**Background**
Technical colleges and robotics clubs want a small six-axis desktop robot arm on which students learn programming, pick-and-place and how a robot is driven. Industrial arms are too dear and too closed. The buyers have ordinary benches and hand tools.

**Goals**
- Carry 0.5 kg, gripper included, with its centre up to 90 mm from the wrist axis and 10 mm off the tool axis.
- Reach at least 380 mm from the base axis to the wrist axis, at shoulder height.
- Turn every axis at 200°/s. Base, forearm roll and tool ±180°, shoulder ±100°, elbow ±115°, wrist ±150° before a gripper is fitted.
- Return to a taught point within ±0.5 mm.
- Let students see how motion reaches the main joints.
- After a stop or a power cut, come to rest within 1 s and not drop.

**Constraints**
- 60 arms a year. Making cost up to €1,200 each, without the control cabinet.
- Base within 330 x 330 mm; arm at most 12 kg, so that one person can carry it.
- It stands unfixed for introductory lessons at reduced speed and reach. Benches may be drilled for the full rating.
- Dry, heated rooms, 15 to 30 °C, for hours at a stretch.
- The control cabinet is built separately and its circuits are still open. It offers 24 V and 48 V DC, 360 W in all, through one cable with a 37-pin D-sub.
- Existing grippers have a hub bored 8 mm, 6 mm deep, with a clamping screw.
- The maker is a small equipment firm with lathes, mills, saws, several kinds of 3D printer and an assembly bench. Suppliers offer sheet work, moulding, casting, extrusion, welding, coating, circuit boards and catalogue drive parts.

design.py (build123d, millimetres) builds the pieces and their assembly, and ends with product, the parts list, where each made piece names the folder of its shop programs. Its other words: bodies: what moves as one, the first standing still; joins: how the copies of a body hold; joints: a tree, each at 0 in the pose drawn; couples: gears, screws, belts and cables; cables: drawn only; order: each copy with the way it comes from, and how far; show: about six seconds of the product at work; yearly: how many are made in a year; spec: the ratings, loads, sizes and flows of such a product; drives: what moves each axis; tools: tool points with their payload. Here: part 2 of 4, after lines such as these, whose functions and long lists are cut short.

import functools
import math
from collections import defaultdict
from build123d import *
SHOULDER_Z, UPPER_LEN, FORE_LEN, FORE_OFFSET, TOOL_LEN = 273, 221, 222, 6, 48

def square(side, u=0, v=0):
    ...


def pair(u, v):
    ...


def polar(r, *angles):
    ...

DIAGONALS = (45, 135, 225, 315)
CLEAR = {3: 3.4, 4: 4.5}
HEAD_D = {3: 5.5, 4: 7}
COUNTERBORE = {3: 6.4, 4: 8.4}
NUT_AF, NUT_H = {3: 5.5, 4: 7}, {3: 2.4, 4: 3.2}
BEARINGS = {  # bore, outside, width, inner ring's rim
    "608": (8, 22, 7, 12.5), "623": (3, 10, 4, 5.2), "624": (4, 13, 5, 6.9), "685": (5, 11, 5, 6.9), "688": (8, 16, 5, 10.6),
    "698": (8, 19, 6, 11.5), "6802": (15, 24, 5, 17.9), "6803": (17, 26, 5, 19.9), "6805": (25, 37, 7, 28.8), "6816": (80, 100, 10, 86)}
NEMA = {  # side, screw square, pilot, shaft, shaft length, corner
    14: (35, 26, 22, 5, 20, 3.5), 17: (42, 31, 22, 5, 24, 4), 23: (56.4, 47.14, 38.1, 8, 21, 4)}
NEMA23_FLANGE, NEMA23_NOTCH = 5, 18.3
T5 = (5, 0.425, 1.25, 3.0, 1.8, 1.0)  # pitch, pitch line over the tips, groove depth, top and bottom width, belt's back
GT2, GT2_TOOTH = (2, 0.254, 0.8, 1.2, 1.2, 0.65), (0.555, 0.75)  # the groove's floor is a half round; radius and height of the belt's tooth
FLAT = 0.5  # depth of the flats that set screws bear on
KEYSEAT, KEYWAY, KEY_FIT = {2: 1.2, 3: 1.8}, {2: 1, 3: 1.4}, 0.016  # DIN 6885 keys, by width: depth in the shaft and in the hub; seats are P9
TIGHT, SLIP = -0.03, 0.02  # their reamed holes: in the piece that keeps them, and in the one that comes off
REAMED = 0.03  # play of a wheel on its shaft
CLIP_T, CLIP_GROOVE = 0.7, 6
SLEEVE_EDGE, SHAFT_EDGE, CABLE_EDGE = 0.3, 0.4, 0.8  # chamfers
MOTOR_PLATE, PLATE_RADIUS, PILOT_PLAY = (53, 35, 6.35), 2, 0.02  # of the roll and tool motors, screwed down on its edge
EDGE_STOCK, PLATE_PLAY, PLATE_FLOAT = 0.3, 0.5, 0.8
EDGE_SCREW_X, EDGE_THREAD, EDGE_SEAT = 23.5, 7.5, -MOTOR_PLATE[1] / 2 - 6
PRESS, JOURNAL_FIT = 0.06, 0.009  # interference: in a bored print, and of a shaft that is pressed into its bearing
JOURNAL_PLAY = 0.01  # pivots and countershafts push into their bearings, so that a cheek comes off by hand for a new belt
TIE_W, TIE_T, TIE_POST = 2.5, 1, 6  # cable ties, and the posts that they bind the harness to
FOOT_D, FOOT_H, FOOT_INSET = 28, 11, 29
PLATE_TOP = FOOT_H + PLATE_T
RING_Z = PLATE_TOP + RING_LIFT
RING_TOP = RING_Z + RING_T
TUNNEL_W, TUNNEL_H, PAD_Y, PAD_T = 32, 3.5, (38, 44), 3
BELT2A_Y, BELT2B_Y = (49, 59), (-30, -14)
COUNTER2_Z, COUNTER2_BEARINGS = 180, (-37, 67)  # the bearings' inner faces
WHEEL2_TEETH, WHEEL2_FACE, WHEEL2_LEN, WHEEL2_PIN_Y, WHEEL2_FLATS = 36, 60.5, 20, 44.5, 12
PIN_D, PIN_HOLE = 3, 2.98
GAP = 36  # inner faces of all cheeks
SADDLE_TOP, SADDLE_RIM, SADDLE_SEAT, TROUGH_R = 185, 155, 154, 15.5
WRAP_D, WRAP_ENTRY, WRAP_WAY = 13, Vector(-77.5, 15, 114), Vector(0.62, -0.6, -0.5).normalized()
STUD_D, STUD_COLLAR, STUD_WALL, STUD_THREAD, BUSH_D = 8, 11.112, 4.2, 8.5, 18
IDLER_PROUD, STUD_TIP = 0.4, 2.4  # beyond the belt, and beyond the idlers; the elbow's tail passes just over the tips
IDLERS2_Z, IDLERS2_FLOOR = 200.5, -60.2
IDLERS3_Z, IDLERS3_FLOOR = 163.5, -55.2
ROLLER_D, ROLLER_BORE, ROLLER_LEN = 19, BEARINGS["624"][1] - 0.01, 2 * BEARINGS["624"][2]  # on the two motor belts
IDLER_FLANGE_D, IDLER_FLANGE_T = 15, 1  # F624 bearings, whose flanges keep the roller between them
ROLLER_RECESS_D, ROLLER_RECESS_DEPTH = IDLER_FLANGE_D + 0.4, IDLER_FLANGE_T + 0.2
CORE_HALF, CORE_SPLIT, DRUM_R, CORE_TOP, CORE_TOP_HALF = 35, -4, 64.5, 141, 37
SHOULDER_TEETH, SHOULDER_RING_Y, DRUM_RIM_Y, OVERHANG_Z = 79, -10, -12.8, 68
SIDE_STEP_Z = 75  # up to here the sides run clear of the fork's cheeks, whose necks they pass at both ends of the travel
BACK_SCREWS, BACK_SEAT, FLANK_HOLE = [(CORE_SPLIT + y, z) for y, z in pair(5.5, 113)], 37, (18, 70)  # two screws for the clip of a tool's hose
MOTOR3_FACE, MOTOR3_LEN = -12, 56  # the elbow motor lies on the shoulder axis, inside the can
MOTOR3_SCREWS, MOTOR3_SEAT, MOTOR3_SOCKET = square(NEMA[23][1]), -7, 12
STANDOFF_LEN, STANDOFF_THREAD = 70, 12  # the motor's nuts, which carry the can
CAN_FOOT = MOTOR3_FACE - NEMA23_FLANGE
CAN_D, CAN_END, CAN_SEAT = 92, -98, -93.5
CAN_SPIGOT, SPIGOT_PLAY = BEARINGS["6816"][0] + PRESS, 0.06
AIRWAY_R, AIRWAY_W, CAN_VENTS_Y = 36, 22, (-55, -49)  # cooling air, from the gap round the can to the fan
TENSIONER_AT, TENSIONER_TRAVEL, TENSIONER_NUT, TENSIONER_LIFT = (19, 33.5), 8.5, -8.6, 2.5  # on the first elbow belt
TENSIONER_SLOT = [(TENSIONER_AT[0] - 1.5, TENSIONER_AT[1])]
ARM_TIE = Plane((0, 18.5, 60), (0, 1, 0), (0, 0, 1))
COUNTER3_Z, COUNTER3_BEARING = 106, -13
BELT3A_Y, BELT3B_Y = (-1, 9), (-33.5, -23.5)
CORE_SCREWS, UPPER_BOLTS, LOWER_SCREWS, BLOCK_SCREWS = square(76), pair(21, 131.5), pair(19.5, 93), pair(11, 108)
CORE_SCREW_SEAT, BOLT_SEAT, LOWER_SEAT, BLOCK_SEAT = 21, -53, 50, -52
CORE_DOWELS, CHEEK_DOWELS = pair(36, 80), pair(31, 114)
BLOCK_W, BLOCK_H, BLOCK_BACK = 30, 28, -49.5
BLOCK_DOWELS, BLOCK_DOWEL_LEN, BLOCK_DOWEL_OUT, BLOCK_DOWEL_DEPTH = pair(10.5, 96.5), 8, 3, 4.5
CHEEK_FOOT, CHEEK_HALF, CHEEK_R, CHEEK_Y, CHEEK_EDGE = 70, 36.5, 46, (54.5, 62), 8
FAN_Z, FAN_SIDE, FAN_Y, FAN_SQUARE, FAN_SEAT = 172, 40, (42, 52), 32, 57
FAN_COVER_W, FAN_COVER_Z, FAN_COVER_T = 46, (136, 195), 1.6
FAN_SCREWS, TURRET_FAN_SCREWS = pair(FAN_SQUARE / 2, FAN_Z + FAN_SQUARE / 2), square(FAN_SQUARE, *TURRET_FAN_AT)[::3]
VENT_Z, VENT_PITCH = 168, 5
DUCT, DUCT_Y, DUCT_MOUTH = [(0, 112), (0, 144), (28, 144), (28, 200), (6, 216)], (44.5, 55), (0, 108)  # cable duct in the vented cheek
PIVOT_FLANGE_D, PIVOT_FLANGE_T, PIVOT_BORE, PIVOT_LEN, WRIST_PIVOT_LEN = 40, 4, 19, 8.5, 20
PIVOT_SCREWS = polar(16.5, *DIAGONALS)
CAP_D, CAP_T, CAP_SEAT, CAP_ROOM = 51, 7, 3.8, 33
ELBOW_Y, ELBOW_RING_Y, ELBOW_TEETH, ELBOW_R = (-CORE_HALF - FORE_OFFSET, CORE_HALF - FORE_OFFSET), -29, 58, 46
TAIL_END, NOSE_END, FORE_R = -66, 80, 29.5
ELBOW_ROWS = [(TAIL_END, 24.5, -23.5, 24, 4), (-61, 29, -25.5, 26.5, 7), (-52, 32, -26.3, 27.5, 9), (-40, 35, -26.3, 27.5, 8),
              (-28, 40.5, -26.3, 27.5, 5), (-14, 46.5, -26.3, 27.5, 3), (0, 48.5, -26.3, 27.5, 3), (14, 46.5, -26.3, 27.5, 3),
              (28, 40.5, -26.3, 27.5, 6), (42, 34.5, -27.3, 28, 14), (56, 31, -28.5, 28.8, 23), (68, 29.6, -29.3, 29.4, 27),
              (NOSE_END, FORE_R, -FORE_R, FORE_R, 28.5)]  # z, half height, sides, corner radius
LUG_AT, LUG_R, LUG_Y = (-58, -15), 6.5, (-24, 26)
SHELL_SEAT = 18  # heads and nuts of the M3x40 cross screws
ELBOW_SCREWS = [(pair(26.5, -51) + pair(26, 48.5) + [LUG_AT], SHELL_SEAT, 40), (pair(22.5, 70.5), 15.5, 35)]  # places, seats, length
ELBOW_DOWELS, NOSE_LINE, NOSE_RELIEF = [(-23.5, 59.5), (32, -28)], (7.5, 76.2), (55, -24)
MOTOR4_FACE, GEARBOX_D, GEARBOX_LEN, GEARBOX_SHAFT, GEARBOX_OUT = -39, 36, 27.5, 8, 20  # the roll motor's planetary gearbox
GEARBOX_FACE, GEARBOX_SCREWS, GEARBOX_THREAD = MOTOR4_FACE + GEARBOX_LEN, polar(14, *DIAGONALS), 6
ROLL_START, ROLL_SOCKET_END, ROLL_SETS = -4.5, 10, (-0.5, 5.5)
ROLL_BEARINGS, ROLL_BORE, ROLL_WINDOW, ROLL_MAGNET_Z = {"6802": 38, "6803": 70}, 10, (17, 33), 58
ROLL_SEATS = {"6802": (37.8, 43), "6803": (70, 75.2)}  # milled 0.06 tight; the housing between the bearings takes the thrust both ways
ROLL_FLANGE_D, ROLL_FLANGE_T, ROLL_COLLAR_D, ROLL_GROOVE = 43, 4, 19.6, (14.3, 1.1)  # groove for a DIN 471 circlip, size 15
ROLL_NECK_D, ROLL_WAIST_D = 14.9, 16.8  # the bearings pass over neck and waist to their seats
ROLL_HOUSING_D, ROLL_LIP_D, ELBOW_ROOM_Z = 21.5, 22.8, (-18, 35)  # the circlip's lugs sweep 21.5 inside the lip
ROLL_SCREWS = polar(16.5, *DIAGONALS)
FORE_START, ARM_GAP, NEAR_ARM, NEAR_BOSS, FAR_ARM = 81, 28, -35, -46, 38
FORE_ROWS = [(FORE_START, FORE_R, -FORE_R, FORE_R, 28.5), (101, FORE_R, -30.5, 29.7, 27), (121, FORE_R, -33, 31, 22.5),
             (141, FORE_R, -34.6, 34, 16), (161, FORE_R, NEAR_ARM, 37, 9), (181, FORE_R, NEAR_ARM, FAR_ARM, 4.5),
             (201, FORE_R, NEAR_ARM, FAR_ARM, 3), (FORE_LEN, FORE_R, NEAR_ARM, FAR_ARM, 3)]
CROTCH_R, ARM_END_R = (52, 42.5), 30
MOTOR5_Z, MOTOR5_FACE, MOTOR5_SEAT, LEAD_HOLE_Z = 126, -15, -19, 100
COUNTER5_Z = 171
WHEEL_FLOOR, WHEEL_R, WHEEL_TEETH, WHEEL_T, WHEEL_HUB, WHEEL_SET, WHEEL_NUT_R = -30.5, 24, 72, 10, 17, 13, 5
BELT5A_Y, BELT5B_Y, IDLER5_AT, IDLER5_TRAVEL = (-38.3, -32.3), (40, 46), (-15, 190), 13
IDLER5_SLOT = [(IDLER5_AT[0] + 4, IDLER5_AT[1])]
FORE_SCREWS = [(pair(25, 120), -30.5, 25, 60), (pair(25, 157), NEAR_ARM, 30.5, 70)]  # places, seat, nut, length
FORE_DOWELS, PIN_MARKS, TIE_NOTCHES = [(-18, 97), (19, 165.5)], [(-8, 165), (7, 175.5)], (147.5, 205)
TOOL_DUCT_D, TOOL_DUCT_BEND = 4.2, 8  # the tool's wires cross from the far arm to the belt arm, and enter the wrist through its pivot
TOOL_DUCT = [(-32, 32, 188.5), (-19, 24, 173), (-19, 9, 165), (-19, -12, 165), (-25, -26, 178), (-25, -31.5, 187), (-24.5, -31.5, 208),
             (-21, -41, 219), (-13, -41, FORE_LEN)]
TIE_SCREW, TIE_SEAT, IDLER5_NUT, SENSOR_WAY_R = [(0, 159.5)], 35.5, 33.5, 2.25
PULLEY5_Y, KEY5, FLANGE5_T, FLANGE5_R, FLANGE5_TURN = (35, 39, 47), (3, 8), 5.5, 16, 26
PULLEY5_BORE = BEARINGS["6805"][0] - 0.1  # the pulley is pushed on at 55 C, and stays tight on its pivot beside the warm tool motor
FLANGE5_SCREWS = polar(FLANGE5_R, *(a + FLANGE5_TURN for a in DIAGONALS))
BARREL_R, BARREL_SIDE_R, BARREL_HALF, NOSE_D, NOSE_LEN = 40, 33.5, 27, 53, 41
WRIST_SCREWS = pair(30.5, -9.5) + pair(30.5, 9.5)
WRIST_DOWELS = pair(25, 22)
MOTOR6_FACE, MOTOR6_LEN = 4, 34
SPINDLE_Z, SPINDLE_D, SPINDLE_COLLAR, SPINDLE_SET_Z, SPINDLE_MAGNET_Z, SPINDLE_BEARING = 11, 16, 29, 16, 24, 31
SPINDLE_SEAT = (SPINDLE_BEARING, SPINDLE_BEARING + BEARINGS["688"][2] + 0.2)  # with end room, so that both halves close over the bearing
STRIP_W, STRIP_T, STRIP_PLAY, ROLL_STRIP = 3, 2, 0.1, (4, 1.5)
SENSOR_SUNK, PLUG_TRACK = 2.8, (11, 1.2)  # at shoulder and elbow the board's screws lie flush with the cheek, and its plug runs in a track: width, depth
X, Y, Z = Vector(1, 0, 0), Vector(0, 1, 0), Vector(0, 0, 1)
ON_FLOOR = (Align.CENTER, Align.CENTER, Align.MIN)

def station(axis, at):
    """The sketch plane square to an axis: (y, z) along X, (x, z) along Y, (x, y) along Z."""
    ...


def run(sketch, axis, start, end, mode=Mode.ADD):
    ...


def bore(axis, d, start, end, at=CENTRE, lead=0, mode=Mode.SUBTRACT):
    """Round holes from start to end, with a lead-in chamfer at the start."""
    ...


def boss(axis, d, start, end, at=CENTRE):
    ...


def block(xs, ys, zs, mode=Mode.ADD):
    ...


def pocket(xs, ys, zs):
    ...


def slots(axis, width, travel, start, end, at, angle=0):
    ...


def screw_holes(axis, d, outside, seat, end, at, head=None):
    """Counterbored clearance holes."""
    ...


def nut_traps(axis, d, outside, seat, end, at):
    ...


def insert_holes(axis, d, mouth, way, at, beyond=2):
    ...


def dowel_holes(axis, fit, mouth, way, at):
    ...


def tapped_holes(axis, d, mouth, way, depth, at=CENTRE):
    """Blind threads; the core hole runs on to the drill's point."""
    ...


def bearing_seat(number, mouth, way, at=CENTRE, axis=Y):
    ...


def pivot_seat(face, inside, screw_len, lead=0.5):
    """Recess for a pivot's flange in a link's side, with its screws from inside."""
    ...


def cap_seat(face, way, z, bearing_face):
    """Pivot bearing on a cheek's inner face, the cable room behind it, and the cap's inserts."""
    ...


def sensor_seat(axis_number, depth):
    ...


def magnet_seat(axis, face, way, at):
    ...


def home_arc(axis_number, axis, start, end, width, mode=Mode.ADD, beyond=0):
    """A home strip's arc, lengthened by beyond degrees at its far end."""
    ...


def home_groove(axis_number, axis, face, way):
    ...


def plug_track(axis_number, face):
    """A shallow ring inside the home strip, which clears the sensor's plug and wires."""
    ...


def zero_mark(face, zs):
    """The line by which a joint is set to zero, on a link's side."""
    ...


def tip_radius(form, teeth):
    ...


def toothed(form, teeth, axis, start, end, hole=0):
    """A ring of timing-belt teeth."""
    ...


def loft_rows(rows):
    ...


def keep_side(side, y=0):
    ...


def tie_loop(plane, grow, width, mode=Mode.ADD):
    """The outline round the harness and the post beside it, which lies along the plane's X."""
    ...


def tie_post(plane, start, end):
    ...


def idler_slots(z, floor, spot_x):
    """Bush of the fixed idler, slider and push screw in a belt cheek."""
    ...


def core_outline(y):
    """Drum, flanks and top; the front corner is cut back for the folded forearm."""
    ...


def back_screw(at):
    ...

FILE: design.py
def make_upper_arm_belt_half():
    root = tip_radius(T5, SHOULDER_TEETH) - 2
    with BuildPart() as half:
        run(core_outline(CORE_SPLIT), Y, CORE_SPLIT, -GAP)
        pocket((-70, 70), (SHOULDER_RING_Y, -GAP), (-70, OVERHANG_Z))
        pocket((-70, 70), (-CORE_HALF, -GAP), (OVERHANG_Z, SIDE_STEP_Z))
        boss(Y, 2 * DRUM_R, SHOULDER_RING_Y, DRUM_RIM_Y)
        boss(Y, 2 * root, DRUM_RIM_Y, -CORE_HALF)
        boss(Y, BEARINGS["6816"][3] - 0.5, -CORE_HALF, -GAP)
        bore(Y, CAN_SPIGOT + SPIGOT_PLAY, -GAP, MOTOR3_FACE, lead=0.5)
        with BuildSketch(station(Y, -CORE_HALF)):  # pockets between the toothed rim and the hub
            Circle(root - 3.5)
            Circle(BEARINGS["6816"][0] / 2 + 6, mode=Mode.SUBTRACT)
            with PolarLocations(0, 4, angular_range=180):
                Rectangle(2 * root, 4, mode=Mode.SUBTRACT)
        extrude(amount=-21, mode=Mode.SUBTRACT)
        bore(Y, NEMA[23][2] + 0.3, MOTOR3_FACE, CORE_SPLIT, lead=0.5)
        bore(Y, CLEAR[4], -GAP, CORE_SPLIT, UPPER_BOLTS)
        screw_holes(Y, 4, CORE_SPLIT, MOTOR3_SEAT, MOTOR3_FACE, MOTOR3_SCREWS, head=9.5)
        slots(Y, 8, AIRWAY_W - 6, MOTOR3_FACE, CORE_SPLIT, [(0, 2.5 - AIRWAY_R)])  # the motor's plug passes here
        slots(Y, 8, AIRWAY_W - 6, MOTOR3_FACE, CORE_SPLIT, pair(AIRWAY_R - 2.5, 0), 90)
        slots(Y, CLEAR[4], TENSIONER_TRAVEL, MOTOR3_FACE, CORE_SPLIT, TENSIONER_SLOT)
        slots(Y, NUT_AF[4] + 0.3, TENSIONER_TRAVEL + 2, -GAP, TENSIONER_NUT, TENSIONER_SLOT)
        slots(Y, 2 * TROUGH_R, 50, -GAP, COUNTER3_BEARING, [(0, COUNTER3_Z + 25)], 90)
        bearing_seat("608", COUNTER3_BEARING, 1, [(0, COUNTER3_Z)])
        bore(Y, 17, COUNTER3_BEARING, CORE_SPLIT, [(0, COUNTER3_Z)])
        insert_holes(Y, 4, -GAP, 1, LOWER_SCREWS)
        insert_holes(Y, 4, CORE_SPLIT, -1, CORE_SCREWS)
        dowel_holes(Y, TIGHT, CORE_SPLIT, -1, CORE_DOWELS)
        dowel_holes(Y, TIGHT, -GAP, 1, CHEEK_DOWELS)
        back_screw(BACK_SCREWS[0])
        toothed(T5, SHOULDER_TEETH, Y, DRUM_RIM_Y, -CORE_HALF, hole=2 * root - 2)
    return half.part


def make_upper_arm_far_half():
    floor = CORE_HALF - 8.2
    with BuildPart() as half:
        run(core_outline(CORE_SPLIT), Y, CORE_SPLIT, GAP)
        pocket((-70, 70), (CORE_HALF, GAP), (-70, SIDE_STEP_Z))
        with BuildSketch(station(Y, CORE_SPLIT)):  # room for the first elbow belt and the harness
            Circle(DRUM_R - 6)
            with Locations((0, COUNTER3_Z / 2)):
                SlotCenterToCenter(COUNTER3_Z, 57, rotation=90)
            Polygon((-44, 47), (44, 47), (38, 72), (-38, 72), align=None)
            with Locations(*UPPER_BOLTS):
                Circle(5, mode=Mode.SUBTRACT)
            with Locations(*CORE_SCREWS):
                Circle(7, mode=Mode.SUBTRACT)
        extrude(amount=CORE_SPLIT - floor, mode=Mode.SUBTRACT)
        pivot_seat(CORE_HALF, floor, 8)
        dowel_holes(Y, SLIP, CORE_SPLIT, 1, CORE_DOWELS)
        dowel_holes(Y, TIGHT, GAP, -1, CHEEK_DOWELS)
        insert_holes(Y, 4, CORE_SPLIT, 1, UPPER_BOLTS)
        insert_holes(Y, 4, GAP, -1, LOWER_SCREWS + UPPER_BOLTS, beyond=1.5)
        screw_holes(Y, 4, GAP, CORE_SCREW_SEAT, CORE_SPLIT, CORE_SCREWS)
        slots(Y, 15, 28, floor, GAP, [DUCT_MOUTH], 90)
        slots(Y, 4.5, TENSIONER_TRAVEL, floor, GAP, TENSIONER_SLOT)  # a key reaches the tensioner through the fork cheek's holes
        tie_loop(ARM_TIE, TIE_T + 0.5, TIE_W + 1, Mode.SUBTRACT)
        tie_post(ARM_TIE, -6, 6)
        back_screw(BACK_SCREWS[1])
        bore(X, 3, -50, -42, [FLANK_HOLE])
        home_groove(2, Y, CORE_HALF, -1)
        plug_track(2, CORE_HALF)
    return half.part


def make_motor_can():
    """The large cap: it turns with the upper arm, is its journal on this side, and covers the elbow motor."""
    width, rim = BEARINGS["6816"][2:]
    foot, step, inside, journal = CAN_FOOT, -GAP - width - 0.2, NEMA[23][0] + 1, CAN_SPIGOT / 2
    with BuildPart() as can:
        with BuildSketch() as section:
            Polygon((0, foot), (0, CAN_END + 0.8), (26, CAN_END + 0.8), (26.8, CAN_END), (CAN_D / 2 - 2, CAN_END), (CAN_D / 2, step - 14), (CAN_D / 2, step - 1),
                    (rim / 2 - 0.5, step - 1), (rim / 2 - 0.5, step), (journal, step), (journal, foot - 1), (journal - 1, foot), align=None)
            fillet(section.vertices().group_by(Axis.Y)[0].sort_by(Axis.X)[-1], 5)
        revolve(axis=Axis.Y)
        with BuildSketch(station(Y, foot)):
            Rectangle(inside, inside)
            Circle(journal - 2.2, mode=Mode.INTERSECT)
            for angle in (0, 90):
                RectangleRounded(2 * AIRWAY_R, AIRWAY_W, 4, rotation=angle)
        extrude(amount=foot - CAN_END - 4, mode=Mode.SUBTRACT)
        bore(Y, CAN_D - 12, CAN_VENTS_Y[0] + 3, CAN_END + 4)
        boss(Y, 15, CAN_END + 4, foot - STANDOFF_LEN, MOTOR3_SCREWS)
        across, through = (4 - AIRWAY_W / 2, AIRWAY_W / 2 - 4), (-CAN_D, CAN_D)
        pocket(across, CAN_VENTS_Y, through)
        pocket(through, CAN_VENTS_Y, across)
        screw_holes(Y, 4, CAN_END, CAN_SEAT, foot - STANDOFF_LEN, MOTOR3_SCREWS, head=7.8)
    return can.part


@functools.cache
def upper_cheek():
    """The far cheek's skin: it widens and thickens toward the elbow."""
    slope = (CHEEK_Y[1] - CHEEK_Y[0]) / (UPPER_LEN - CHEEK_FOOT)
    waist, (crown_x, crown_z) = CHEEK_FOOT + 30, polar(CHEEK_R, -8)[0]
    with BuildPart() as cheek:
        with BuildSketch(station(Y, GAP)) as outline:
            with BuildLine():
                Line((30 - CHEEK_HALF, CHEEK_FOOT), (CHEEK_HALF - 30, CHEEK_FOOT))
                ThreePointArc((crown_x, UPPER_LEN + crown_z), (0, UPPER_LEN + CHEEK_R), (-crown_x, UPPER_LEN + crown_z))
                for side in (-1, 1):
                    TangentArc((side * (CHEEK_HALF - 30), CHEEK_FOOT), (side * CHEEK_HALF, waist), tangent=(side, 0))
                    Spline((side * CHEEK_HALF, waist), (side * crown_x, UPPER_LEN + crown_z), tangents=((0, 1), (-side * crown_z, crown_x)))
            make_face()
        run(outline.sketch, Y, GAP, GAP + 40)
        split(bisect_by=Plane((0, CHEEK_Y[1], UPPER_LEN), z_dir=(0, -1, slope)))
        fillet(cheek.faces().sort_by(Axis.Y)[-1].edges(), CHEEK_EDGE)
        screw_holes(Y, 4, 70, LOWER_SEAT, GAP, LOWER_SCREWS, head=9)
        dowel_holes(Y, SLIP, GAP, 1, CHEEK_DOWELS)
    return cheek.part


def make_vented_upper_cheek():
    face, elbow, room = CHEEK_Y[1], [(0, UPPER_LEN)], FAN_SIDE / 2 + 0.4
    with BuildPart() as cheek:
        add(upper_cheek())
        with Locations(Plane((0, face - 4, UPPER_LEN), z_dir=Y)):
            Cone(CAP_D / 2 + 10, CAP_D / 2 + 2, 9.5, align=ON_FLOOR)
        bore(Y, CAP_D + 0.8, face + 8, face, elbow)
        cap_seat(face, 1, UPPER_LEN, GAP)
        screw_holes(Y, 4, 70, LOWER_SEAT, GAP, UPPER_BOLTS, head=11)
        pocket((-room, room), (GAP, FAN_Y[1]), (FAN_Z - room, FAN_Z + room))
        pocket((-room, room), (GAP, sum(FAN_Y) / 2), (CORE_TOP - 2, FAN_Z))  # the fan draws from the hollow of the arm
        pocket((-14, 14), (GAP, sum(FAN_Y) / 2), (DUCT_MOUTH[1] + 10, FAN_Z))
        pocket((-FAN_COVER_W / 2 - 0.2, FAN_COVER_W / 2 + 0.2), (GAP, GAP + FAN_COVER_T + 0.2), (FAN_COVER_Z[0] - 0.2, FAN_COVER_Z[1] + 0.2))
        slots(Y, 2.2, 37, 70, FAN_Y[1], [(k * VENT_PITCH, VENT_Z) for k in range(-2, 3)], 90)
        slots(Y, 2.2, 24, 70, FAN_Y[1], pair(3 * VENT_PITCH, VENT_Z), 90)
        screw_holes(Y, 3, 70, FAN_SEAT, FAN_Y[1], FAN_SCREWS, head=6)
        with BuildSketch(station(Y, DUCT_Y[0])):
            with BuildLine():
                FilletPolyline(*DUCT, radius=13.5)
                offset(amount=5.75)
            make_face()
        extrude(amount=DUCT_Y[0] - DUCT_Y[1], mode=Mode.SUBTRACT)
        slots(Y, 15, 28, GAP, DUCT_Y[1] - 2, [DUCT_MOUTH], 90)
        sensor_seat(3, SENSOR_SUNK)
        pocket((-2, 2), (GAP, GAP + 16), (UPPER_LEN + 21.5, UPPER_LEN + 28))  # its lead, behind the bearing
        pocket((-2, 2), (GAP + 9, GAP + 16), (UPPER_LEN + 10, UPPER_LEN + 22))
    return cheek.part


def make_fan_cover():  # guards the fan, shuts its airway and takes its screws
    with BuildPart() as cover:
        block((-FAN_COVER_W / 2, FAN_COVER_W / 2), (GAP, GAP + FAN_COVER_T), FAN_COVER_Z)
        chamfer(cover.edges().filter_by(Axis.Y), 1)
        boss(Y, 8, GAP, FAN_Y[0], FAN_SCREWS)
        insert_holes(Y, 3, FAN_Y[0], -1, FAN_SCREWS)
    return cover.part


def make_belt_upper_cheek():
    face, elbow = -CHEEK_Y[1], [(0, UPPER_LEN)]
    with BuildPart() as cheek:
        add(mirror(upper_cheek(), about=Plane.XZ, mode=Mode.PRIVATE))
        boss(Y, CAP_D, face + 4, face, elbow)
        bore(Y, CAP_D + 0.8, face - 4, face, elbow)
        cap_seat(face, -1, UPPER_LEN, -GAP)
        screw_holes(Y, 4, -70, BOLT_SEAT, -GAP, UPPER_BOLTS, head=9)
        pocket((-BLOCK_W / 2 - 0.2, BLOCK_W / 2 + 0.2), (-GAP, BLOCK_BACK), (COUNTER3_Z - BLOCK_H / 2 - 0.2, COUNTER3_Z + BLOCK_H / 2 + 0.2))
        screw_holes(Y, 4, -70, BLOCK_SEAT, BLOCK_BACK, BLOCK_SCREWS, head=10.5)
        with BuildSketch(station(Y, -GAP)) as pockets:  # behind the elbow's toothed ring
            with Locations(*elbow):
                Circle(CHEEK_R - 7)
                Circle(BEARINGS["6805"][1] / 2 + 5.5, mode=Mode.SUBTRACT)
                for angle in (0, 90):
                    Rectangle(2 * CHEEK_R, 5, rotation=angle, mode=Mode.SUBTRACT)
        run(pockets.sketch, Y, -GAP, -GAP - 16, Mode.SUBTRACT)
        bore(Y, PIN_D + SLIP, BLOCK_BACK, BLOCK_BACK - BLOCK_DOWEL_DEPTH, BLOCK_DOWELS)
        idler_slots(IDLERS3_Z, IDLERS3_FLOOR, 37)
        zero_mark(1.5 - CHEEK_Y[0], (CHEEK_FOOT, CHEEK_FOOT + 7))
    return cheek.part


def make_bearing_block():  # outer bearing of the elbow countershaft
    with BuildPart() as carrier:
        block((-BLOCK_W / 2, BLOCK_W / 2), (-GAP, BLOCK_BACK), (COUNTER3_Z - BLOCK_H / 2, COUNTER3_Z + BLOCK_H / 2))
        chamfer(carrier.edges().filter_by(Axis.Y), 2)
        bearing_seat("608", -GAP, -1, [(0, COUNTER3_Z)])
        bore(Y, 13.5, -GAP, BLOCK_BACK, [(0, COUNTER3_Z)])
        insert_holes(Y, 4, BLOCK_BACK, 1, BLOCK_SCREWS, beyond=0.5)
        bore(Y, PIN_HOLE, BLOCK_BACK, -GAP, BLOCK_DOWELS)
    return carrier.part


# ================================================================ elbow body
def motor_pocket(nema, z0, z1):
    with BuildSketch(Plane.XY.offset(z0)) as room:
        Rectangle(NEMA[nema][0] + 0.6, NEMA[nema][0] + 0.6)
        chamfer(room.vertices(), NEMA[nema][5] - 0.5)
    run(room.sketch, Z, z0, z1, Mode.SUBTRACT)


def plate_slot(z):
    """The plate's edge is screwed down on the belt half; the far half clears it."""
    width, height, thick = MOTOR_PLATE
    pocket((-width / 2 - PLATE_PLAY, width / 2 + PLATE_PLAY), (-height / 2, height / 2 + PLATE_PLAY), (z - PLATE_PLAY, z + thick + PLATE_PLAY))


def edge_screws(face):
    return pair(EDGE_SCREW_X, face + MOTOR_PLATE[2] / 2)


def edge_slots(face, outside):
    slots(Y, 5.8, PLATE_FLOAT, outside, EDGE_SEAT, edge_screws(face))
    slots(Y, CLEAR[3], PLATE_FLOAT, EDGE_SEAT, 0, edge_screws(face))


@functools.cache
def elbow_body():
    (lug_x, lug_z), (rear, front), floor = LUG_AT, ROLL_SEATS.values(), -MOTOR_PLATE[1] / 2
    with BuildPart() as body:
        loft_rows(ELBOW_ROWS)
        boss(Y, 2 * ELBOW_R - 4, ELBOW_Y[0], ELBOW_Y[1])
        with BuildSketch(station(Y, LUG_Y[0])):
            with BuildLine():
                Polyline((-30, lug_z + LUG_R), (lug_x - LUG_R, lug_z + LUG_R), (lug_x - LUG_R, lug_z))
                RadiusArc((lug_x - LUG_R, lug_z), (lug_x, lug_z - LUG_R), -LUG_R)
                TangentArc((lug_x, lug_z - LUG_R), (-34, lug_z - 21), tangent=(1, 0))
                Polyline((-34, lug_z - 21), (-30, lug_z - 21), (-30, lug_z + LUG_R))
            make_face()
        extrude(amount=LUG_Y[0] - LUG_Y[1])
        bore(Z, 8, lug_z - 25, lug_z - 2, [(lug_x + 14, 0)])
        motor_pocket(17, TAIL_END - 1, MOTOR4_FACE)
        bore(Z, GEARBOX_D + 1.5, MOTOR4_FACE, GEARBOX_FACE)
        with BuildSketch(station(Y, floor)):  # the motor's plate, and the harness's slack
            Circle(ELBOW_R - 6)
            with Locations((0, sum(ELBOW_ROOM_Z) / 2)):
                Rectangle(2 * ELBOW_R, ELBOW_ROOM_Z[1] - ELBOW_ROOM_Z[0], mode=Mode.INTERSECT)
        extrude(amount=floor - 19, mode=Mode.SUBTRACT)
        pocket((-18, 18), (-11, 14.5), (rear[1] + 3, front[0] - 3))
        bore(Z, ROLL_HOUSING_D, rear[1], front[0])
        bore(Z, ROLL_LIP_D, ELBOW_ROOM_Z[1], rear[0])
        bore(Z, ROLL_LIP_D, front[1], NOSE_END)
        for number, ends in ROLL_SEATS.items():
            bore(Z, BEARINGS[number][1] - PRESS, *ends)
        bore(Z, ROLL_FLANGE_D - 1, NOSE_END, NOSE_END - 2.6)
        for side in (-1, 1):
            with BuildSketch(station(Y, side * 26.5)):
                Polygon((3, 59), (3, 72), (-12, 72), align=None)
            extrude(amount=-side * 6, mode=Mode.SUBTRACT)
            pocket((-NOSE_LINE[0], NOSE_LINE[0]), (side * (FORE_R - 1.6), side * 32), (NOSE_LINE[1] - 0.5, NOSE_LINE[1] + 0.5))
    return body.part


def make_elbow_belt_half():
    with BuildPart() as half:
        add(elbow_body())
        keep_side(-1)
        with BuildSketch(station(Y, ELBOW_Y[0])) as relief:  # the nose is cut back beside the toothed ring
            Circle(NOSE_RELIEF[0])
            Circle(ELBOW_R - 1, mode=Mode.SUBTRACT)
            Rectangle(4 * ELBOW_R, 2 * ELBOW_R, align=(Align.CENTER, Align.MIN), mode=Mode.INTERSECT)
        run(relief.sketch, Y, ELBOW_Y[0], NOSE_RELIEF[1], Mode.SUBTRACT)
        pivot_seat(ELBOW_Y[0], -MOTOR_PLATE[1] / 2, 8)
        with BuildSketch(station(Y, 0)) as hollow:  # in front of the motor's plate the floor is sunk
            Circle(ELBOW_R - 7)
            with Locations((0, ELBOW_ROOM_Z[1] / 2 - 1.5)):
                Rectangle(2 * ELBOW_R, ELBOW_ROOM_Z[1] + 1, mode=Mode.INTERSECT)
        run(hollow.sketch, Y, 0, ELBOW_RING_Y - 1, Mode.SUBTRACT)
        edge_slots(GEARBOX_FACE, ELBOW_Y[0])
        dowel_holes(Y, TIGHT, 0, -1, ELBOW_DOWELS)
        for places, seat, _ in ELBOW_SCREWS:
            screw_holes(Y, 3, -32, -seat, 0, places)
        toothed(T5, ELBOW_TEETH, Y, ELBOW_RING_Y, ELBOW_Y[0], hole=2 * ELBOW_R - 6)
    return half.part


def make_elbow_far_half():
    with BuildPart() as half:
        add(elbow_body())
        keep_side(1)
        pivot_seat(ELBOW_Y[1], 19, 8)
        for places, seat, _ in ELBOW_SCREWS:
            nut_traps(Y, 3, 32, seat, 0, places)
        pocket((-2, 4), (17, 25), (-62, -8))  # the roll motor's lead
        bore(Y, 7, 32, 20, [(1, -60)])
        slots(Y, 4, 16, 32, 20, [(8, -63.5)], -27)  # it leaves the tail below the cheek's face
        dowel_holes(Y, SLIP, 0, 1, ELBOW_DOWELS)
        slots(Y, 2.2, 9, 32, 20, [(-1, -47)])
        pocket((14.5, 18), (0, 5), (ELBOW_ROOM_Z[1] - 1, ROLL_SEATS["6802"][1] + 4))  # the sensor's lead
        sensor_seat(4, 0)
        home_groove(3, Y, ELBOW_Y[1], -1)
        plug_track(3, ELBOW_Y[1])
    return half.part


def motor_plate(nema, screws):
    width, height, thick = MOTOR_PLATE
    with BuildPart() as plate:
        with BuildSketch():
            with Locations((0, -EDGE_STOCK / 2)):
                RectangleRounded(width, height + EDGE_STOCK, PLATE_RADIUS)
        extrude(amount=thick)
        keep_side(1, -height / 2)
        bore(Z, NEMA[nema][2] + PILOT_PLAY, 0, thick, lead=SLEEVE_EDGE)
        bore(Z, CLEAR[3], thick, 0, screws)
        tapped_holes(Y, 3, -height / 2, 1, EDGE_THREAD, edge_screws(0))
    return plate.part


def make_roll_motor_plate():
    return motor_plate(17, GEARBOX_SCREWS)


def make_tool_motor_plate():
    return motor_plate(14, square(NEMA[14][1]))


# ================================================================ forearm
DUCT_SPINE = FilletPolyline(*TOOL_DUCT, radius=TOOL_DUCT_BEND).wire()


@functools.cache
def forearm_body():
    side = NEMA[17][0] + 1
    with BuildPart() as body:
        loft_rows(FORE_ROWS)
        with BuildPart() as ends:  # the two arms end in rings round the wrist axis
            boss(Y, 2 * ARM_END_R, NEAR_BOSS, FAR_ARM + 0.4, [(0, FORE_LEN)])
            fillet(ends.edges().filter_by(GeomType.CIRCLE), 3)
        for places, seat, nut, _ in FORE_SCREWS:
            boss(Y, 7.5, 0, seat, places)
            boss(Y, 8.6, 0, nut + NUT_H[3], places)
        with BuildSketch(Plane((0, 0, FORE_LEN), Z, -X)):  # the room that the wrist's nose sweeps
            with BuildLine():
                ThreePointArc((CROTCH_R[1], -ARM_GAP), (CROTCH_R[0], 0), (CROTCH_R[1], ARM_GAP))
                Polyline((CROTCH_R[1], ARM_GAP), (0, ARM_GAP), (0, -ARM_GAP), (CROTCH_R[1], -ARM_GAP))
            make_face()
        revolve(axis=Axis((0, 0, FORE_LEN), Y), mode=Mode.SUBTRACT)
        bore(Z, ROLL_FLANGE_D + 0.2, FORE_START, FORE_START + ROLL_FLANGE_T, lead=0.5)
        insert_holes(Z, 3, FORE_START + ROLL_FLANGE_T, 1, ROLL_SCREWS)
        bore(Z, ROLL_BORE + 2, FORE_START, MOTOR5_Z)
        pocket((-7, 7), (-6.5, 20), (FORE_START + 7, MOTOR5_Z))
        bore(Y, 7, -40, 0, [(0, LEAD_HOLE_Z + 2)])
        bore(Y, 11, 0, 40, [(0, LEAD_HOLE_Z)])
        with BuildSketch(station(Y, MOTOR5_FACE)) as bay:
            with Locations((0, MOTOR5_Z + 3)):
                RectangleRounded(side, side + 7, 5)
        run(bay.sketch, Y, MOTOR5_FACE, FAR_ARM + 2, Mode.SUBTRACT)
        bore(Y, 8.5, WHEEL_FLOOR, FAR_ARM, [(0, COUNTER5_Z)])
        with BuildSketch(Plane(DUCT_SPINE @ 0, z_dir=DUCT_SPINE % 0)) as duct:
            Circle(TOOL_DUCT_D / 2)
        sweep(duct.sketch, DUCT_SPINE, mode=Mode.SUBTRACT)
    return body.part


def make_forearm_belt_half():
    counter, motor = [(0, COUNTER5_Z)], square(NEMA[17][1], 0, MOTOR5_Z)
    with BuildPart() as half:
        add(forearm_body())
        keep_side(-1)
        bore(Y, 2 * WHEEL_R + 1.6, NEAR_BOSS, WHEEL_FLOOR, counter)
        with BuildSketch(station(Y, NEAR_BOSS)) as window:
            with Locations((0, MOTOR5_Z)):
                Circle(11)
                Polygon((8, 0), (11.5, 8), (19.5, 11), (20.5, 33), (-20.5, 33), (-19.5, 11), (-11.5, 8), (-8, 0), align=None)
        run(window.sketch, Y, NEAR_BOSS, MOTOR5_SEAT, Mode.SUBTRACT)
        slots(Y, NEMA[17][2] + 0.4, 2, MOTOR5_FACE, MOTOR5_SEAT, [(0, MOTOR5_Z)], 90)
        slots(Y, CLEAR[3], 3, MOTOR5_FACE, MOTOR5_SEAT, motor, 90)
        slots(Y, COUNTERBORE[3], 3, NEAR_BOSS, MOTOR5_SEAT, motor, 90)
        bearing_seat("685", WHEEL_FLOOR, 1, counter)
        cap_seat(NEAR_BOSS, -1, FORE_LEN, -ARM_GAP)
        for places, seat, _, _ in FORE_SCREWS:
            bore(Y, CLEAR[3], seat, 0, places)
        insert_holes(Y, 3, 0, -1, TIE_SCREW)
        dowel_holes(Y, TIGHT, 0, -1, FORE_DOWELS)
        bore(X, 2, FORE_R + 1, FORE_R - 3, PIN_MARKS[:1])
        for z in TIE_NOTCHES:
            pocket((-FORE_R - 1, 1.5 - FORE_R), (NEAR_ARM - 1, -ARM_GAP + 1), (z - 1.5, z + 1.5))
    return half.part


def make_forearm_far_half():
    with BuildPart() as half:
        add(forearm_body())
        keep_side(1)
        bearing_seat("685", FAR_ARM, -1, [(0, COUNTER5_Z)])
        bearing_seat("6805", ARM_GAP, 1, [(0, FORE_LEN)])
        bore(Y, CAP_ROOM, ARM_GAP, FAR_ARM + 1, [(0, FORE_LEN)])
        slots(Y, CLEAR[3], IDLER5_TRAVEL, IDLER5_NUT, FAR_ARM + 1, IDLER5_SLOT)  # the idler slides to tension the second belt
        slots(Y, NUT_AF[3] + 0.3, IDLER5_TRAVEL + 1.5, ARM_GAP - 4, IDLER5_NUT, IDLER5_SLOT)
        for places, _, nut, _ in FORE_SCREWS:
            nut_traps(Y, 3, FAR_ARM + 1, nut, 0, places)
        screw_holes(Y, 3, FAR_ARM + 1, TIE_SEAT, 0, TIE_SCREW)
        dowel_holes(Y, SLIP, 0, 1, FORE_DOWELS)
        bore(Z, 2, PIN_MARKS[1][1] + 2, PIN_MARKS[1][1] - 3, [(22, PIN_MARKS[1][0])])
        zero_mark(FORE_R, (FORE_START, FORE_START + 7))
        sensor_seat(5, 4)
        with BuildSketch(station(Z, MOTOR5_Z + 20)) as way:  # the sensor's lead, under a pointed roof that needs no support
            with Locations((17.5, ARM_GAP + 2)):
                Circle(SENSOR_WAY_R)
                Rectangle(SENSOR_WAY_R, SENSOR_WAY_R, rotation=45, align=Align.MIN)
        run(way.sketch, Z, MOTOR5_Z + 20, FORE_LEN - 33, Mode.SUBTRACT)
    return half.part

def make_wrist_wheel():
    """Z runs outward. The inner side has no flange, so that the wheel slides into its belt."""
    with BuildPart() as wheel:
        with BuildSketch(Plane.XZ) as section:
            Polygon((0, 0), (20, 0), (20, WHEEL_T - 2.2), (WHEEL_R - 1, WHEEL_T - 2.2), (WHEEL_R, WHEEL_T - 1.2), (WHEEL_R, WHEEL_T), (14.5, WHEEL_T),
                    (12.5, WHEEL_HUB), (0, WHEEL_HUB), align=None)
            fillet(section.vertices().group_by(Axis.Y)[-1].sort_by(Axis.X)[-1], 3.5)
        revolve(axis=Axis.Z)
        bore(Z, 5 + REAMED, 0, WHEEL_HUB, lead=0.4)
        bore(X, CLEAR[3], -16, 16, [(0, WHEEL_SET)])
        for side in (-1, 1):
            pocket((side * (WHEEL_NUT_R - 0.2), side * (WHEEL_NUT_R + NUT_H[3])), (-2.9, 2.9), (WHEEL_SET - 3.3, WHEEL_HUB))
        toothed(GT2, WHEEL_TEETH, Z, 0, WHEEL_T - 2.2, hole=38)
    return wheel.part


def make_wrist_pulley():
    (land, start, end), (key, length) = PULLEY5_Y, KEY5
    reach = BEARINGS["6805"][0] / 2 + KEYWAY[key]
    with BuildPart() as pulley:
        toothed(GT2, WHEEL_TEETH, Y, start, end)
        boss(Y, BEARINGS["6805"][3], land, start)
        bore(Y, PULLEY5_BORE, land, end, lead=0.4)
        bore(Y, 2.3, end, start + 0.8, FLANGE5_SCREWS)
        pocket((-reach, reach), (end, end - length), (-key / 2, key / 2))  # two keyways
    return pulley.part


def make_wrist_pulley_flange():
    with BuildPart() as flange:
        Cylinder(WHEEL_R, FLANGE5_T, align=ON_FLOOR)
        fillet(flange.edges().sort_by(Axis.Z)[-1], 1.5)
        bore(Z, PIVOT_BORE, FLANGE5_T, 0, lead=0.6)
        bore(Z, 3.2, 0, FLANGE5_T, polar(FLANGE5_R, *range(0, 360, 45)))
        bore(Z, 6, FLANGE5_T, FLANGE5_T - 2, polar(FLANGE5_R, *DIAGONALS))
    return flange.part


# ================================================================ wrist
@functools.cache
def wrist_body():
    plate_top = MOTOR6_FACE + MOTOR_PLATE[2]
    with BuildPart() as body:
        with BuildSketch():
            with BuildLine():
                ThreePointArc((-BARREL_SIDE_R, -BARREL_HALF), (-BARREL_R, 0), (-BARREL_SIDE_R, BARREL_HALF))
                Polyline((-BARREL_SIDE_R, BARREL_HALF), (0, BARREL_HALF), (0, -BARREL_HALF), (-BARREL_SIDE_R, -BARREL_HALF))
            make_face()
        revolve(axis=Axis.Y)
        boss(Z, NOSE_D, 0, NOSE_LEN)
        fillet(body.faces().sort_by(Axis.Z)[-1].edges(), 3.5)
        motor_pocket(14, -BARREL_R - 1, MOTOR6_FACE)
        pocket((0, BARREL_R), (-8, 8), (-BARREL_R - 1, -20))  # the motor's plug
        plate_slot(MOTOR6_FACE)
        pocket((-17.5, 17.5), (-17.5, 17.5), (plate_top, plate_top + 4))
        pocket((-17.5, 17.5), (-14.5, 14.5), (plate_top, SPINDLE_COLLAR + 0.6))
        bore(Z, 13.5, SPINDLE_COLLAR, SPINDLE_BEARING + 6)
        bore(Z, BEARINGS["688"][1] - PRESS, *SPINDLE_SEAT)
        bore(Z, 9, SPINDLE_BEARING, NOSE_LEN)
        pocket((17, 26.5), (-7, 7), (-26, MOTOR6_FACE))  # the motor's wires
    return body.part


def make_wrist_belt_half():
    back, under_plate = PIVOT_FLANGE_T - BARREL_HALF, MOTOR6_FACE - PLATE_PLAY - 1.2
    with BuildPart() as half:
        add(wrist_body())
        keep_side(-1)
        pivot_seat(-BARREL_HALF, -14, 6)
        screw_holes(Y, 3, -BARREL_HALF, -SHELL_SEAT, 0, WRIST_SCREWS)
        edge_slots(MOTOR6_FACE, -BARREL_HALF)
        dowel_holes(Y, TIGHT, 0, -1, WRIST_DOWELS)
        pocket((0, 22), (back, -14), (-2.5, under_plate))  # from the pivot's bore to the motor and to the sensor
        pocket((17, 23), (back + 1, 0), (-10, under_plate))
        pocket((-2.5, 2.5), (back, -14), (0, SPINDLE_MAGNET_Z - 9.5))
        sensor_seat(6, 0)
        zero_mark(-NOSE_D / 2, (BARREL_SIDE_R + 1, NOSE_LEN))
    return half.part


def make_wrist_far_half():
    with BuildPart() as half:
        add(wrist_body())
        keep_side(1)
        pivot_seat(BARREL_HALF, 14, 6, lead=0.3)
        nut_traps(Y, 3, BARREL_HALF, SHELL_SEAT, 0, WRIST_SCREWS)
        dowel_holes(Y, SLIP, 0, 1, WRIST_DOWELS)
        home_groove(5, Y, BARREL_HALF, -1)
    return half.part


# ================================================================ turned pieces, along Z
def turned(profile, mode=Mode.ADD):
    """A body of revolution through (radius, z) corners."""
    with BuildSketch(Plane.XZ) as section:
        Polygon(*profile, align=None)
    revolve(section.sketch, axis=Axis.Z, mode=mode)


def flat(d, zs, side=1):
    pocket((side * (d / 2 - FLAT), side * d), (-d, d), zs)


def pivot_profile(length):
    """From the journal's end to the back of the flange; z = 0 is the link's side."""
    journal, rim, flange = (BEARINGS["6805"][0] - JOURNAL_PLAY) / 2, BEARINGS["6805"][3] / 2 - 0.4, PIVOT_FLANGE_D / 2
    return [(journal - 0.5, length), (journal, length - 0.5), (journal, 1), (rim, 1), (rim, 0), (flange, 0), (flange, -PIVOT_FLANGE_T)]


def pivot_blank(length):
    inside = PIVOT_BORE / 2
    turned(pivot_profile(length) + [(inside + CABLE_EDGE, -PIVOT_FLANGE_T), (inside, CABLE_EDGE - PIVOT_FLANGE_T),
                                    (inside, length - CABLE_EDGE), (inside + CABLE_EDGE, length)])
    bore(Z, 3, 0, -PIVOT_FLANGE_T, PIVOT_SCREWS)


def make_pivot():
    with BuildPart() as pivot:
        pivot_blank(PIVOT_LEN)
    return pivot.part


def keyseat(d, width, zs, side=1):
    """A round-ended seat for a parallel key."""
    slots(X, width - KEY_FIT, zs[1] - zs[0] - width + KEY_FIT, side * d, side * (d / 2 - KEYSEAT[width]), [(0, sum(zs) / 2)], 90)


KEYSEAT5_Z = (WRIST_PIVOT_LEN - KEY5[1], WRIST_PIVOT_LEN + KEY5[0])


def make_wrist_pivot():
    with BuildPart() as pivot:
        pivot_blank(WRIST_PIVOT_LEN)
        for side in (-1, 1):  # the pulley's keys are driven in from the end
            keyseat(BEARINGS["6805"][0], KEY5[0], KEYSEAT5_Z, side)
    return pivot.part


# Countershafts, Z along the link's Y: diameters on the belt side and the far side, ends, collar (diameter, from, to), where the clip grooves begin,
# flats (from, to, side), keys (from, to).
SHAFT_KEY = 2
SHAFTS = {
    2: ((8 - JOURNAL_PLAY, 8 + JOURNAL_FIT), (COUNTER2_BEARINGS[0] - 7, COUNTER2_BEARINGS[1] + 8), (9.525, BELT2B_Y[1] + 8.5, WHEEL2_FACE - WHEEL2_LEN),
        (COUNTER2_BEARINGS[0], COUNTER2_BEARINGS[1] - CLIP_T - 0.05), [], [(-27, -7)]),
    3: ((8 - JOURNAL_PLAY,) * 2, (-GAP - 7, 18), (9.525, BELT3B_Y[1] + 8.5, COUNTER3_BEARING), (-GAP,), [], [(-32.5, -16.5), (0, 16)]),
    5: ((5 - JOURNAL_PLAY,) * 2, (WHEEL_FLOOR - WHEEL_HUB, FAR_ARM + 16.5), (5.9, WHEEL_FLOOR + 5, FAR_ARM - 5), (),
        [(WHEEL_FLOOR - WHEEL_HUB, -40, 1), (WHEEL_FLOOR - WHEEL_HUB, -40, -1), (47, FAR_ARM + 16.5, 1)], [])}


def idler_stack(belt_y):
    """From where to where the 698 bearings under a belt lie; they stand out on both sides of it."""
    width, end = BEARINGS["698"][2], belt_y[1] + IDLER_PROUD
    return end - math.ceil((belt_y[1] - belt_y[0]) / width) * width, end


def stud_sizes(floor, belt_y):
    start, end = idler_stack(belt_y)
    return (STUD_D - JOURNAL_PLAY,) * 2, (floor + STUD_WALL + 0.5, end + STUD_TIP), (STUD_COLLAR, -GAP, start), (end,), [], []


STUDS = {2: stud_sizes(IDLERS2_FLOOR, BELT2B_Y), 3: stud_sizes(IDLERS3_FLOOR, BELT3B_Y)}


def collared_shaft(diameters, ends, collar, grooves, flats, keys):
    d = round(diameters[0])
    with BuildPart() as shaft:
        boss(Z, *collar)
        for diameter, root, end in zip(diameters, collar[1:], ends):
            boss(Z, diameter, root, end)
        chamfer([shaft.edges().filter_by(GeomType.CIRCLE).sort_by(Axis.Z)[k] for k in (0, -1)], SHAFT_EDGE)
        for z in grooves:
            bore(Z, d + 1, z, z + CLIP_T + 0.05)
            boss(Z, CLIP_GROOVE, z, z + CLIP_T + 0.05)
        for z0, z1, side in flats:
            flat(d, (z0, z1), side)
        for zs in keys:
            keyseat(d, SHAFT_KEY, zs)
    return shaft.part


def make_shoulder_countershaft():
    with BuildPart() as shaft:
        add(collared_shaft(*SHAFTS[2]))
        bore(X, PIN_HOLE, -5, 5, [(0, WHEEL2_PIN_Y)])
    return shaft.part


def make_elbow_countershaft():
    return collared_shaft(*SHAFTS[3])


def make_wrist_countershaft():
    return collared_shaft(*SHAFTS[5])


def idler_stud(axis_number):
    with BuildPart() as stud:
        add(collared_shaft(*STUDS[axis_number]))
        tapped_holes(Z, 4, STUDS[axis_number][1][0], 1, STUD_THREAD)
    return stud.part


def make_shoulder_idler_stud():
    return idler_stud(2)


def make_elbow_idler_stud():
    return idler_stud(3)


BUSH_LEN = {2: -GAP - IDLERS2_FLOOR - STUD_WALL, 3: -GAP - IDLERS3_FLOOR - STUD_WALL}


def sleeve(outside, inside, length):
    with BuildPart() as part:
        boss(Z, outside, 0, length)
        bore(Z, inside, 0, length)
        chamfer(part.edges().filter_by(GeomType.CIRCLE), SLEEVE_EDGE)
    return part.part


def make_shoulder_idler_bush():  # spreads the fixed stud's load in the cheek
    return sleeve(BUSH_D, STUD_D, BUSH_LEN[2])


def make_elbow_idler_bush():
    return sleeve(BUSH_D, STUD_D, BUSH_LEN[3])


def make_idler_roller():
    with BuildPart() as part:
        boss(Z, ROLLER_D, 0, ROLLER_LEN)
        chamfer(part.edges().filter_by(GeomType.CIRCLE), SLEEVE_EDGE)
        for end, floor in ((0, ROLLER_RECESS_DEPTH), (ROLLER_LEN, ROLLER_LEN - ROLLER_RECESS_DEPTH)):
            bore(Z, ROLLER_RECESS_D, end, floor, lead=SLEEVE_EDGE)
            bore(Z, ROLLER_BORE, floor, ROLLER_LEN / 2, lead=SLEEVE_EDGE)
    return part.part


ROLL_END, ROLL_REAR, ROLL_FRONT = FORE_START + ROLL_FLANGE_T, *((z, z + BEARINGS[number][2]) for number, z in ROLL_BEARINGS.items())
REAR_JOURNAL, FRONT_JOURNAL, SPINDLE_JOURNAL = ((BEARINGS[number][0] + JOURNAL_FIT) / 2 for number in ("6802", "6803", "688"))
ROLL_PROFILE = [(ROLL_NECK_D / 2 - SHAFT_EDGE, ROLL_START), (ROLL_NECK_D / 2, ROLL_START + SHAFT_EDGE), (ROLL_NECK_D / 2, ROLL_REAR[0] - 3),
                (REAR_JOURNAL, ROLL_REAR[0] - 2.5), (REAR_JOURNAL, ROLL_REAR[1]), (ROLL_WAIST_D / 2, ROLL_REAR[1]), (ROLL_WAIST_D / 2, ROLL_FRONT[0] - 1),
                (FRONT_JOURNAL, ROLL_FRONT[0] - 0.5), (FRONT_JOURNAL, ROLL_FRONT[1]), (ROLL_COLLAR_D / 2, ROLL_FRONT[1]), (ROLL_COLLAR_D / 2, FORE_START),
                (ROLL_FLANGE_D / 2, FORE_START), (ROLL_FLANGE_D / 2, ROLL_END)]
ROLL_WINDOW_W = 9


def make_roll_shaft():  # it sits on the gearbox's shaft; the harness enters by the window and leaves by the flange
    inside, socket, groove = ROLL_BORE / 2, GEARBOX_SHAFT / 2, ROLL_REAR[0] - ROLL_GROOVE[1]
    with BuildPart() as shaft:
        turned(ROLL_PROFILE + [(inside + CABLE_EDGE, ROLL_END), (inside, ROLL_END - CABLE_EDGE), (inside, ROLL_WINDOW[0]), (0, ROLL_WINDOW[0] - 0.6 * inside),
                               (0, ROLL_SOCKET_END + 0.6 * socket), (socket, ROLL_SOCKET_END), (socket, ROLL_START + SHAFT_EDGE), (socket + SHAFT_EDGE, ROLL_START)])
        turned([(ROLL_GROOVE[0] / 2, groove), (9, groove), (9, ROLL_REAR[0]), (ROLL_GROOVE[0] / 2, ROLL_REAR[0])], Mode.SUBTRACT)
        bore(Z, CLEAR[3], FORE_START, ROLL_END, ROLL_SCREWS)
        slots(Y, ROLL_WINDOW_W, ROLL_WINDOW[1] - ROLL_WINDOW[0] - ROLL_WINDOW_W, 9, 0, [(0, sum(ROLL_WINDOW) / 2)], 90)
        bore(Y, 4, 0, 9, [(0, z) for z in ROLL_SETS])
    return shaft.part


TOOL_SEAT = (BEARINGS["688"][0] - JOURNAL_PLAY) / 2  # in front of the bearing, so that a hub bored 8 slides on
SPINDLE_PROFILE = [(3.6, TOOL_LEN), (TOOL_SEAT, TOOL_LEN - 0.4), (TOOL_SEAT, SPINDLE_SEAT[1]), (SPINDLE_JOURNAL, SPINDLE_SEAT[1]),
                   (SPINDLE_JOURNAL, SPINDLE_BEARING), (5.2, SPINDLE_BEARING), (5.2, SPINDLE_COLLAR),
                   (SPINDLE_D / 2, SPINDLE_COLLAR), (SPINDLE_D / 2, SPINDLE_Z)]
SPINDLE_BORE_END, SPINDLE_FLAT = 26, (NOSE_LEN + 1, TOOL_LEN)


def make_tool_spindle():
    with BuildPart() as spindle:
        turned(SPINDLE_PROFILE + [(2.5 + SHAFT_EDGE, SPINDLE_Z), (2.5, SPINDLE_Z + SHAFT_EDGE), (2.5, SPINDLE_BORE_END), (0, SPINDLE_BORE_END + 1.5), (0, TOOL_LEN)])
        bore(Y, 3, 0, -SPINDLE_D, [(0, SPINDLE_SET_Z)])
        magnet_seat(Y, -SPINDLE_D / 2, 1, (0, SPINDLE_MAGNET_Z))
        pocket((-8, 8), (FLAT - 4, -8), SPINDLE_FLAT)  # the tool's hub clamps on this flat
    return spindle.part


# ================================================================ bought parts, to their catalogue sizes
def hex_socket(af, top, depth):
    with BuildSketch(Plane.XY.offset(top)) as socket:
        RegularPolygon(af / 2, 6, major_radius=False)
    extrude(socket.sketch, amount=-depth, mode=Mode.SUBTRACT)


@functools.cache
def cap_screw(d, length):
    r = HEAD_D[d] / 2
    with BuildPart() as screw:
        turned([(0, -length), (0.38 * d, -length), (d / 2, 0.12 * d - length), (d / 2, 0), (r, 0), (r, 0.9 * d), (r - 0.08 * d, d), (0, d)])
        hex_socket({3: 2.5, 4: 3}[d], d, 0.55 * d)
    return screw.part


@functools.cache
def countersunk_screw(d, length):
    with BuildPart() as screw:
        turned([(0, -length), (0.4 * d, -length), (d / 2, 0.1 * d - length), (d / 2, -0.62 * d), (1.12 * d, 0), (0, 0)])
        hex_socket({3: 2, 4: 2.5}[d], 0, 1.5)
    return screw.part


@functools.cache
def round_head_screw(d, length, head, high, point):
    with BuildPart() as screw:
        turned([(0, -length), (d / 2 - point / 2, -length), (d / 2, point - length), (d / 2, 0), (head / 2, 0), (head / 2, 0.2 * high), (0.3 * head, high), (0, high)])
        hex_socket(0.3 * head, high, 0.6 * high)
    return screw.part


@functools.cache
def set_screw(d, length):
    with BuildPart() as screw:
        turned([(0, -length), (0.38 * d, -length), (d / 2, 0.12 * d - length), (d / 2, 0), (0, 0)])
        hex_socket(d / 2, 0, 0.5 * d)
    return screw.part


@functools.cache
def nut(d, high):
    with BuildPart() as part:
        with BuildSketch():
            RegularPolygon(NUT_AF[d] / 2, 6, major_radius=False)
            Circle(d / 2, mode=Mode.SUBTRACT)
        extrude(amount=high)
    return part.part


def lock_nut():
    with BuildPart() as part:
        add(nut(3, NUT_H[3]))
        turned([(1.5, NUT_H[3]), (2.6, NUT_H[3]), (2.6, 3.6), (2.2, 4), (1.5, 4)])
    return part.part


def dowel(d, length):
    with BuildPart() as pin:
        boss(Z, d, 0, length)
        chamfer(pin.edges().filter_by(GeomType.CIRCLE), 0.1 * d)
    return pin.part


def parallel_key(width, length):
    """DIN 6885 form A, standing along Z on the floor of its seat."""
    with BuildPart() as key:
        with BuildSketch(station(X, 0)) as outline:
            with Locations((0, length / 2)):
                SlotOverall(length, width, rotation=90)
        run(outline.sketch, X, 0, width)
    return key.part


def standoff():
    with BuildPart() as part:
        add(nut(4, STANDOFF_LEN))
        boss(Z, 4, STANDOFF_THREAD, STANDOFF_LEN - STANDOFF_THREAD)
    return part.part


def circlip():
    """DIN 471, size 15: 2.2 wide, with lugs 3.6 high."""
    r = ROLL_GROOVE[0] / 2
    with BuildPart() as part:
        with BuildSketch():
            with Locations((-0.4, 0)):
                Circle(r + 1.8)
            with Locations(*polar(r + 1.7, -17, 17)):
                Circle(1.9)
                Circle(0.85, mode=Mode.SUBTRACT)
            Circle(r, mode=Mode.SUBTRACT)
            with Locations((r, 0)):
                Rectangle(r, 1.6, mode=Mode.SUBTRACT)
        extrude(amount=1)
    return part.part


def home_strip(axis_number, axis, start, end, width=STRIP_W):
    with BuildPart() as strip:
        home_arc(axis_number, axis, start, end, width)
    return strip.part


def cable_tie():  # drawn shut, its tail cut off
    with BuildPart() as tie:
        tie_loop(Plane.XY, TIE_T, TIE_W)
        block((-WRAP_D / 2 - 3.5, -WRAP_D / 2 + 0.5), (-2, 2), (-2.2, 2.2))
        tie_loop(Plane.XY, 0, 5, Mode.SUBTRACT)
    return tie.part


def clamp_pad():  # 5 thick when free; drawn as the leads squeeze it
    with BuildPart() as pad:
        block((0.5 - TUNNEL_W / 2, TUNNEL_W / 2 - 0.5), PAD_Y, (PLATE_TOP + TUNNEL_H, PLATE_TOP + TUNNEL_H + PAD_T))
    return pad.part


@functools.cache
def ring(inside, outside, z0, z1):
    with BuildPart() as part:
        boss(Z, outside, z0, z1)
        if inside:
            bore(Z, inside, z0, z1)
    return part.part


def inner_ring(number):
    d, _, width, rim = BEARINGS[number]
    return ring(d, rim, 0, width)


def outer_ring(number):
    _, d, width, rim = BEARINGS[number]
    return ring(rim + 0.6, d, 0, width)


def whole_bearing(number):
    d, outside, width, _ = BEARINGS[number]
    return ring(d, outside, 0, width)


def flanged_bearing(number):
    with BuildPart() as part:
        add(whole_bearing(number))
        with BuildSketch():
            Circle(IDLER_FLANGE_D / 2)
            Circle(BEARINGS[number][1] / 2, mode=Mode.SUBTRACT)
        extrude(amount=IDLER_FLANGE_T)
    return part.part


def clip(groove, outside, thick, mouth):
    with BuildPart() as part:
        boss(Z, outside, 0, thick)
        bore(Z, groove, 0, thick)
        pocket((0, outside), (-mouth / 2, mouth / 2), (0, thick))
    return part.part


def rubber_foot():
    with BuildPart() as foot:
        turned([(4.5, 0), (FOOT_D / 2 - 2, 0), (FOOT_D / 2 - 1, 1), (FOOT_D / 2, FOOT_H), (2.2, FOOT_H), (2.2, FOOT_H - 4), (4.5, FOOT_H - 4)])
    return foot.part


def turntable_ring(inside, outside, screws, head_face):
    with BuildPart() as part:
        boss(Z, outside, RING_Z, RING_TOP)
        bore(Z, inside, RING_Z, RING_TOP)
        chamfer(part.edges().filter_by(GeomType.CIRCLE), 0.5)
        bore(Z, CLEAR[4], head_face, RING_Z + RING_TOP - head_face, screws, lead=2.24)
    return part.part


MOTORS = {1: (17, 40), 2: (23, 76), 3: (23, MOTOR3_LEN), 4: (17, 34), 5: (17, 40), 6: (14, MOTOR6_LEN)}  # frame, length
ROTOR = {14: (19, 9), 17: (22, 11), 23: (32, 17)}  # diameter, room at each end
CARRIER = (30, 2.5, 20.5)  # the gearbox's planet carrier: diameter, from, to
MOTOR_SOCKET = 3.7  # from the motor's back
PLUGS = {"Motor plug": (4.4, 9.8, 6), "Large motor plug": (5.7, 12.3, 7.75)}  # four pins: JST PH for 2 A, JST XH for 3 A
PLUG_OF = {14: "Motor plug", 17: "Motor plug", 23: "Large motor plug"}


def plug_place(axis_number):
    """Floor of a motor's socket, Z toward the lead. The elbow and wrist motors' open to the back."""
    nema, length = MOTORS[axis_number]
    side = NEMA[nema][0] / 2
    if axis_number in (3, 5):
        return Location(Plane((MOTOR3_SOCKET if axis_number == 3 else side + 3, 0, MOTOR_SOCKET - length), X, -Z))
    return Location(Plane((side + (3 if nema == 17 else -3), 0, MOTOR_SOCKET - length), Z, X))


def plug(kind, grow=0):
    thick, wide, high = PLUGS[kind]
    with BuildPart() as part:
        Box(thick + grow, wide + grow, high, align=ON_FLOOR)
        chamfer(part.edges().filter_by(Axis.Z).group_by(Axis.X)[0], 1)  # its key
    return part.part


def stator(axis_number):
    """Face on z = 0, shaft along +Z, socket on +X. The sizes are NEMA 14, 17 and 23."""
    nema, length = MOTORS[axis_number]
    side, screws, pilot, shaft, _, corner = NEMA[nema]
    socket = (0.7 - length, 2 * MOTOR_SOCKET - 0.7 - length)
    with BuildPart() as motor:
        block((-side / 2, side / 2), (-side / 2, side / 2), (-length, 0))
        chamfer(motor.edges().filter_by(Axis.Z), corner)
        boss(Z, pilot, 0, 1.6 if nema == 23 else 2)
        bore(Z, shaft + 0.1, 2, -length)
        bore(Z, ROTOR[nema][0] + 0.4, 1 - ROTOR[nema][1], ROTOR[nema][1] - 1 - length)
        if nema == 23:
            with BuildSketch(Plane.XY.offset(-NEMA23_FLANGE)) as notches:
                with Locations(*square(2 * NEMA23_NOTCH + 20)):
                    RectangleRounded(20, 20, 4.5)
            run(notches.sketch, Z, -NEMA23_FLANGE, -length, Mode.SUBTRACT)
            bore(Z, 4 if axis_number == 2 else 5, 0, -NEMA23_FLANGE, square(screws))
        else:
            bore(Z, 3, 0, -length, square(screws))
        if nema == 17:
            bore(Z, 6, -length, 2.5 - length, square(screws))
            block((side / 2, side / 2 + 6), (-8, 8), socket)
        add(plug_place(axis_number) * plug(PLUG_OF[nema], -PRESS), mode=Mode.SUBTRACT)
    return motor.part
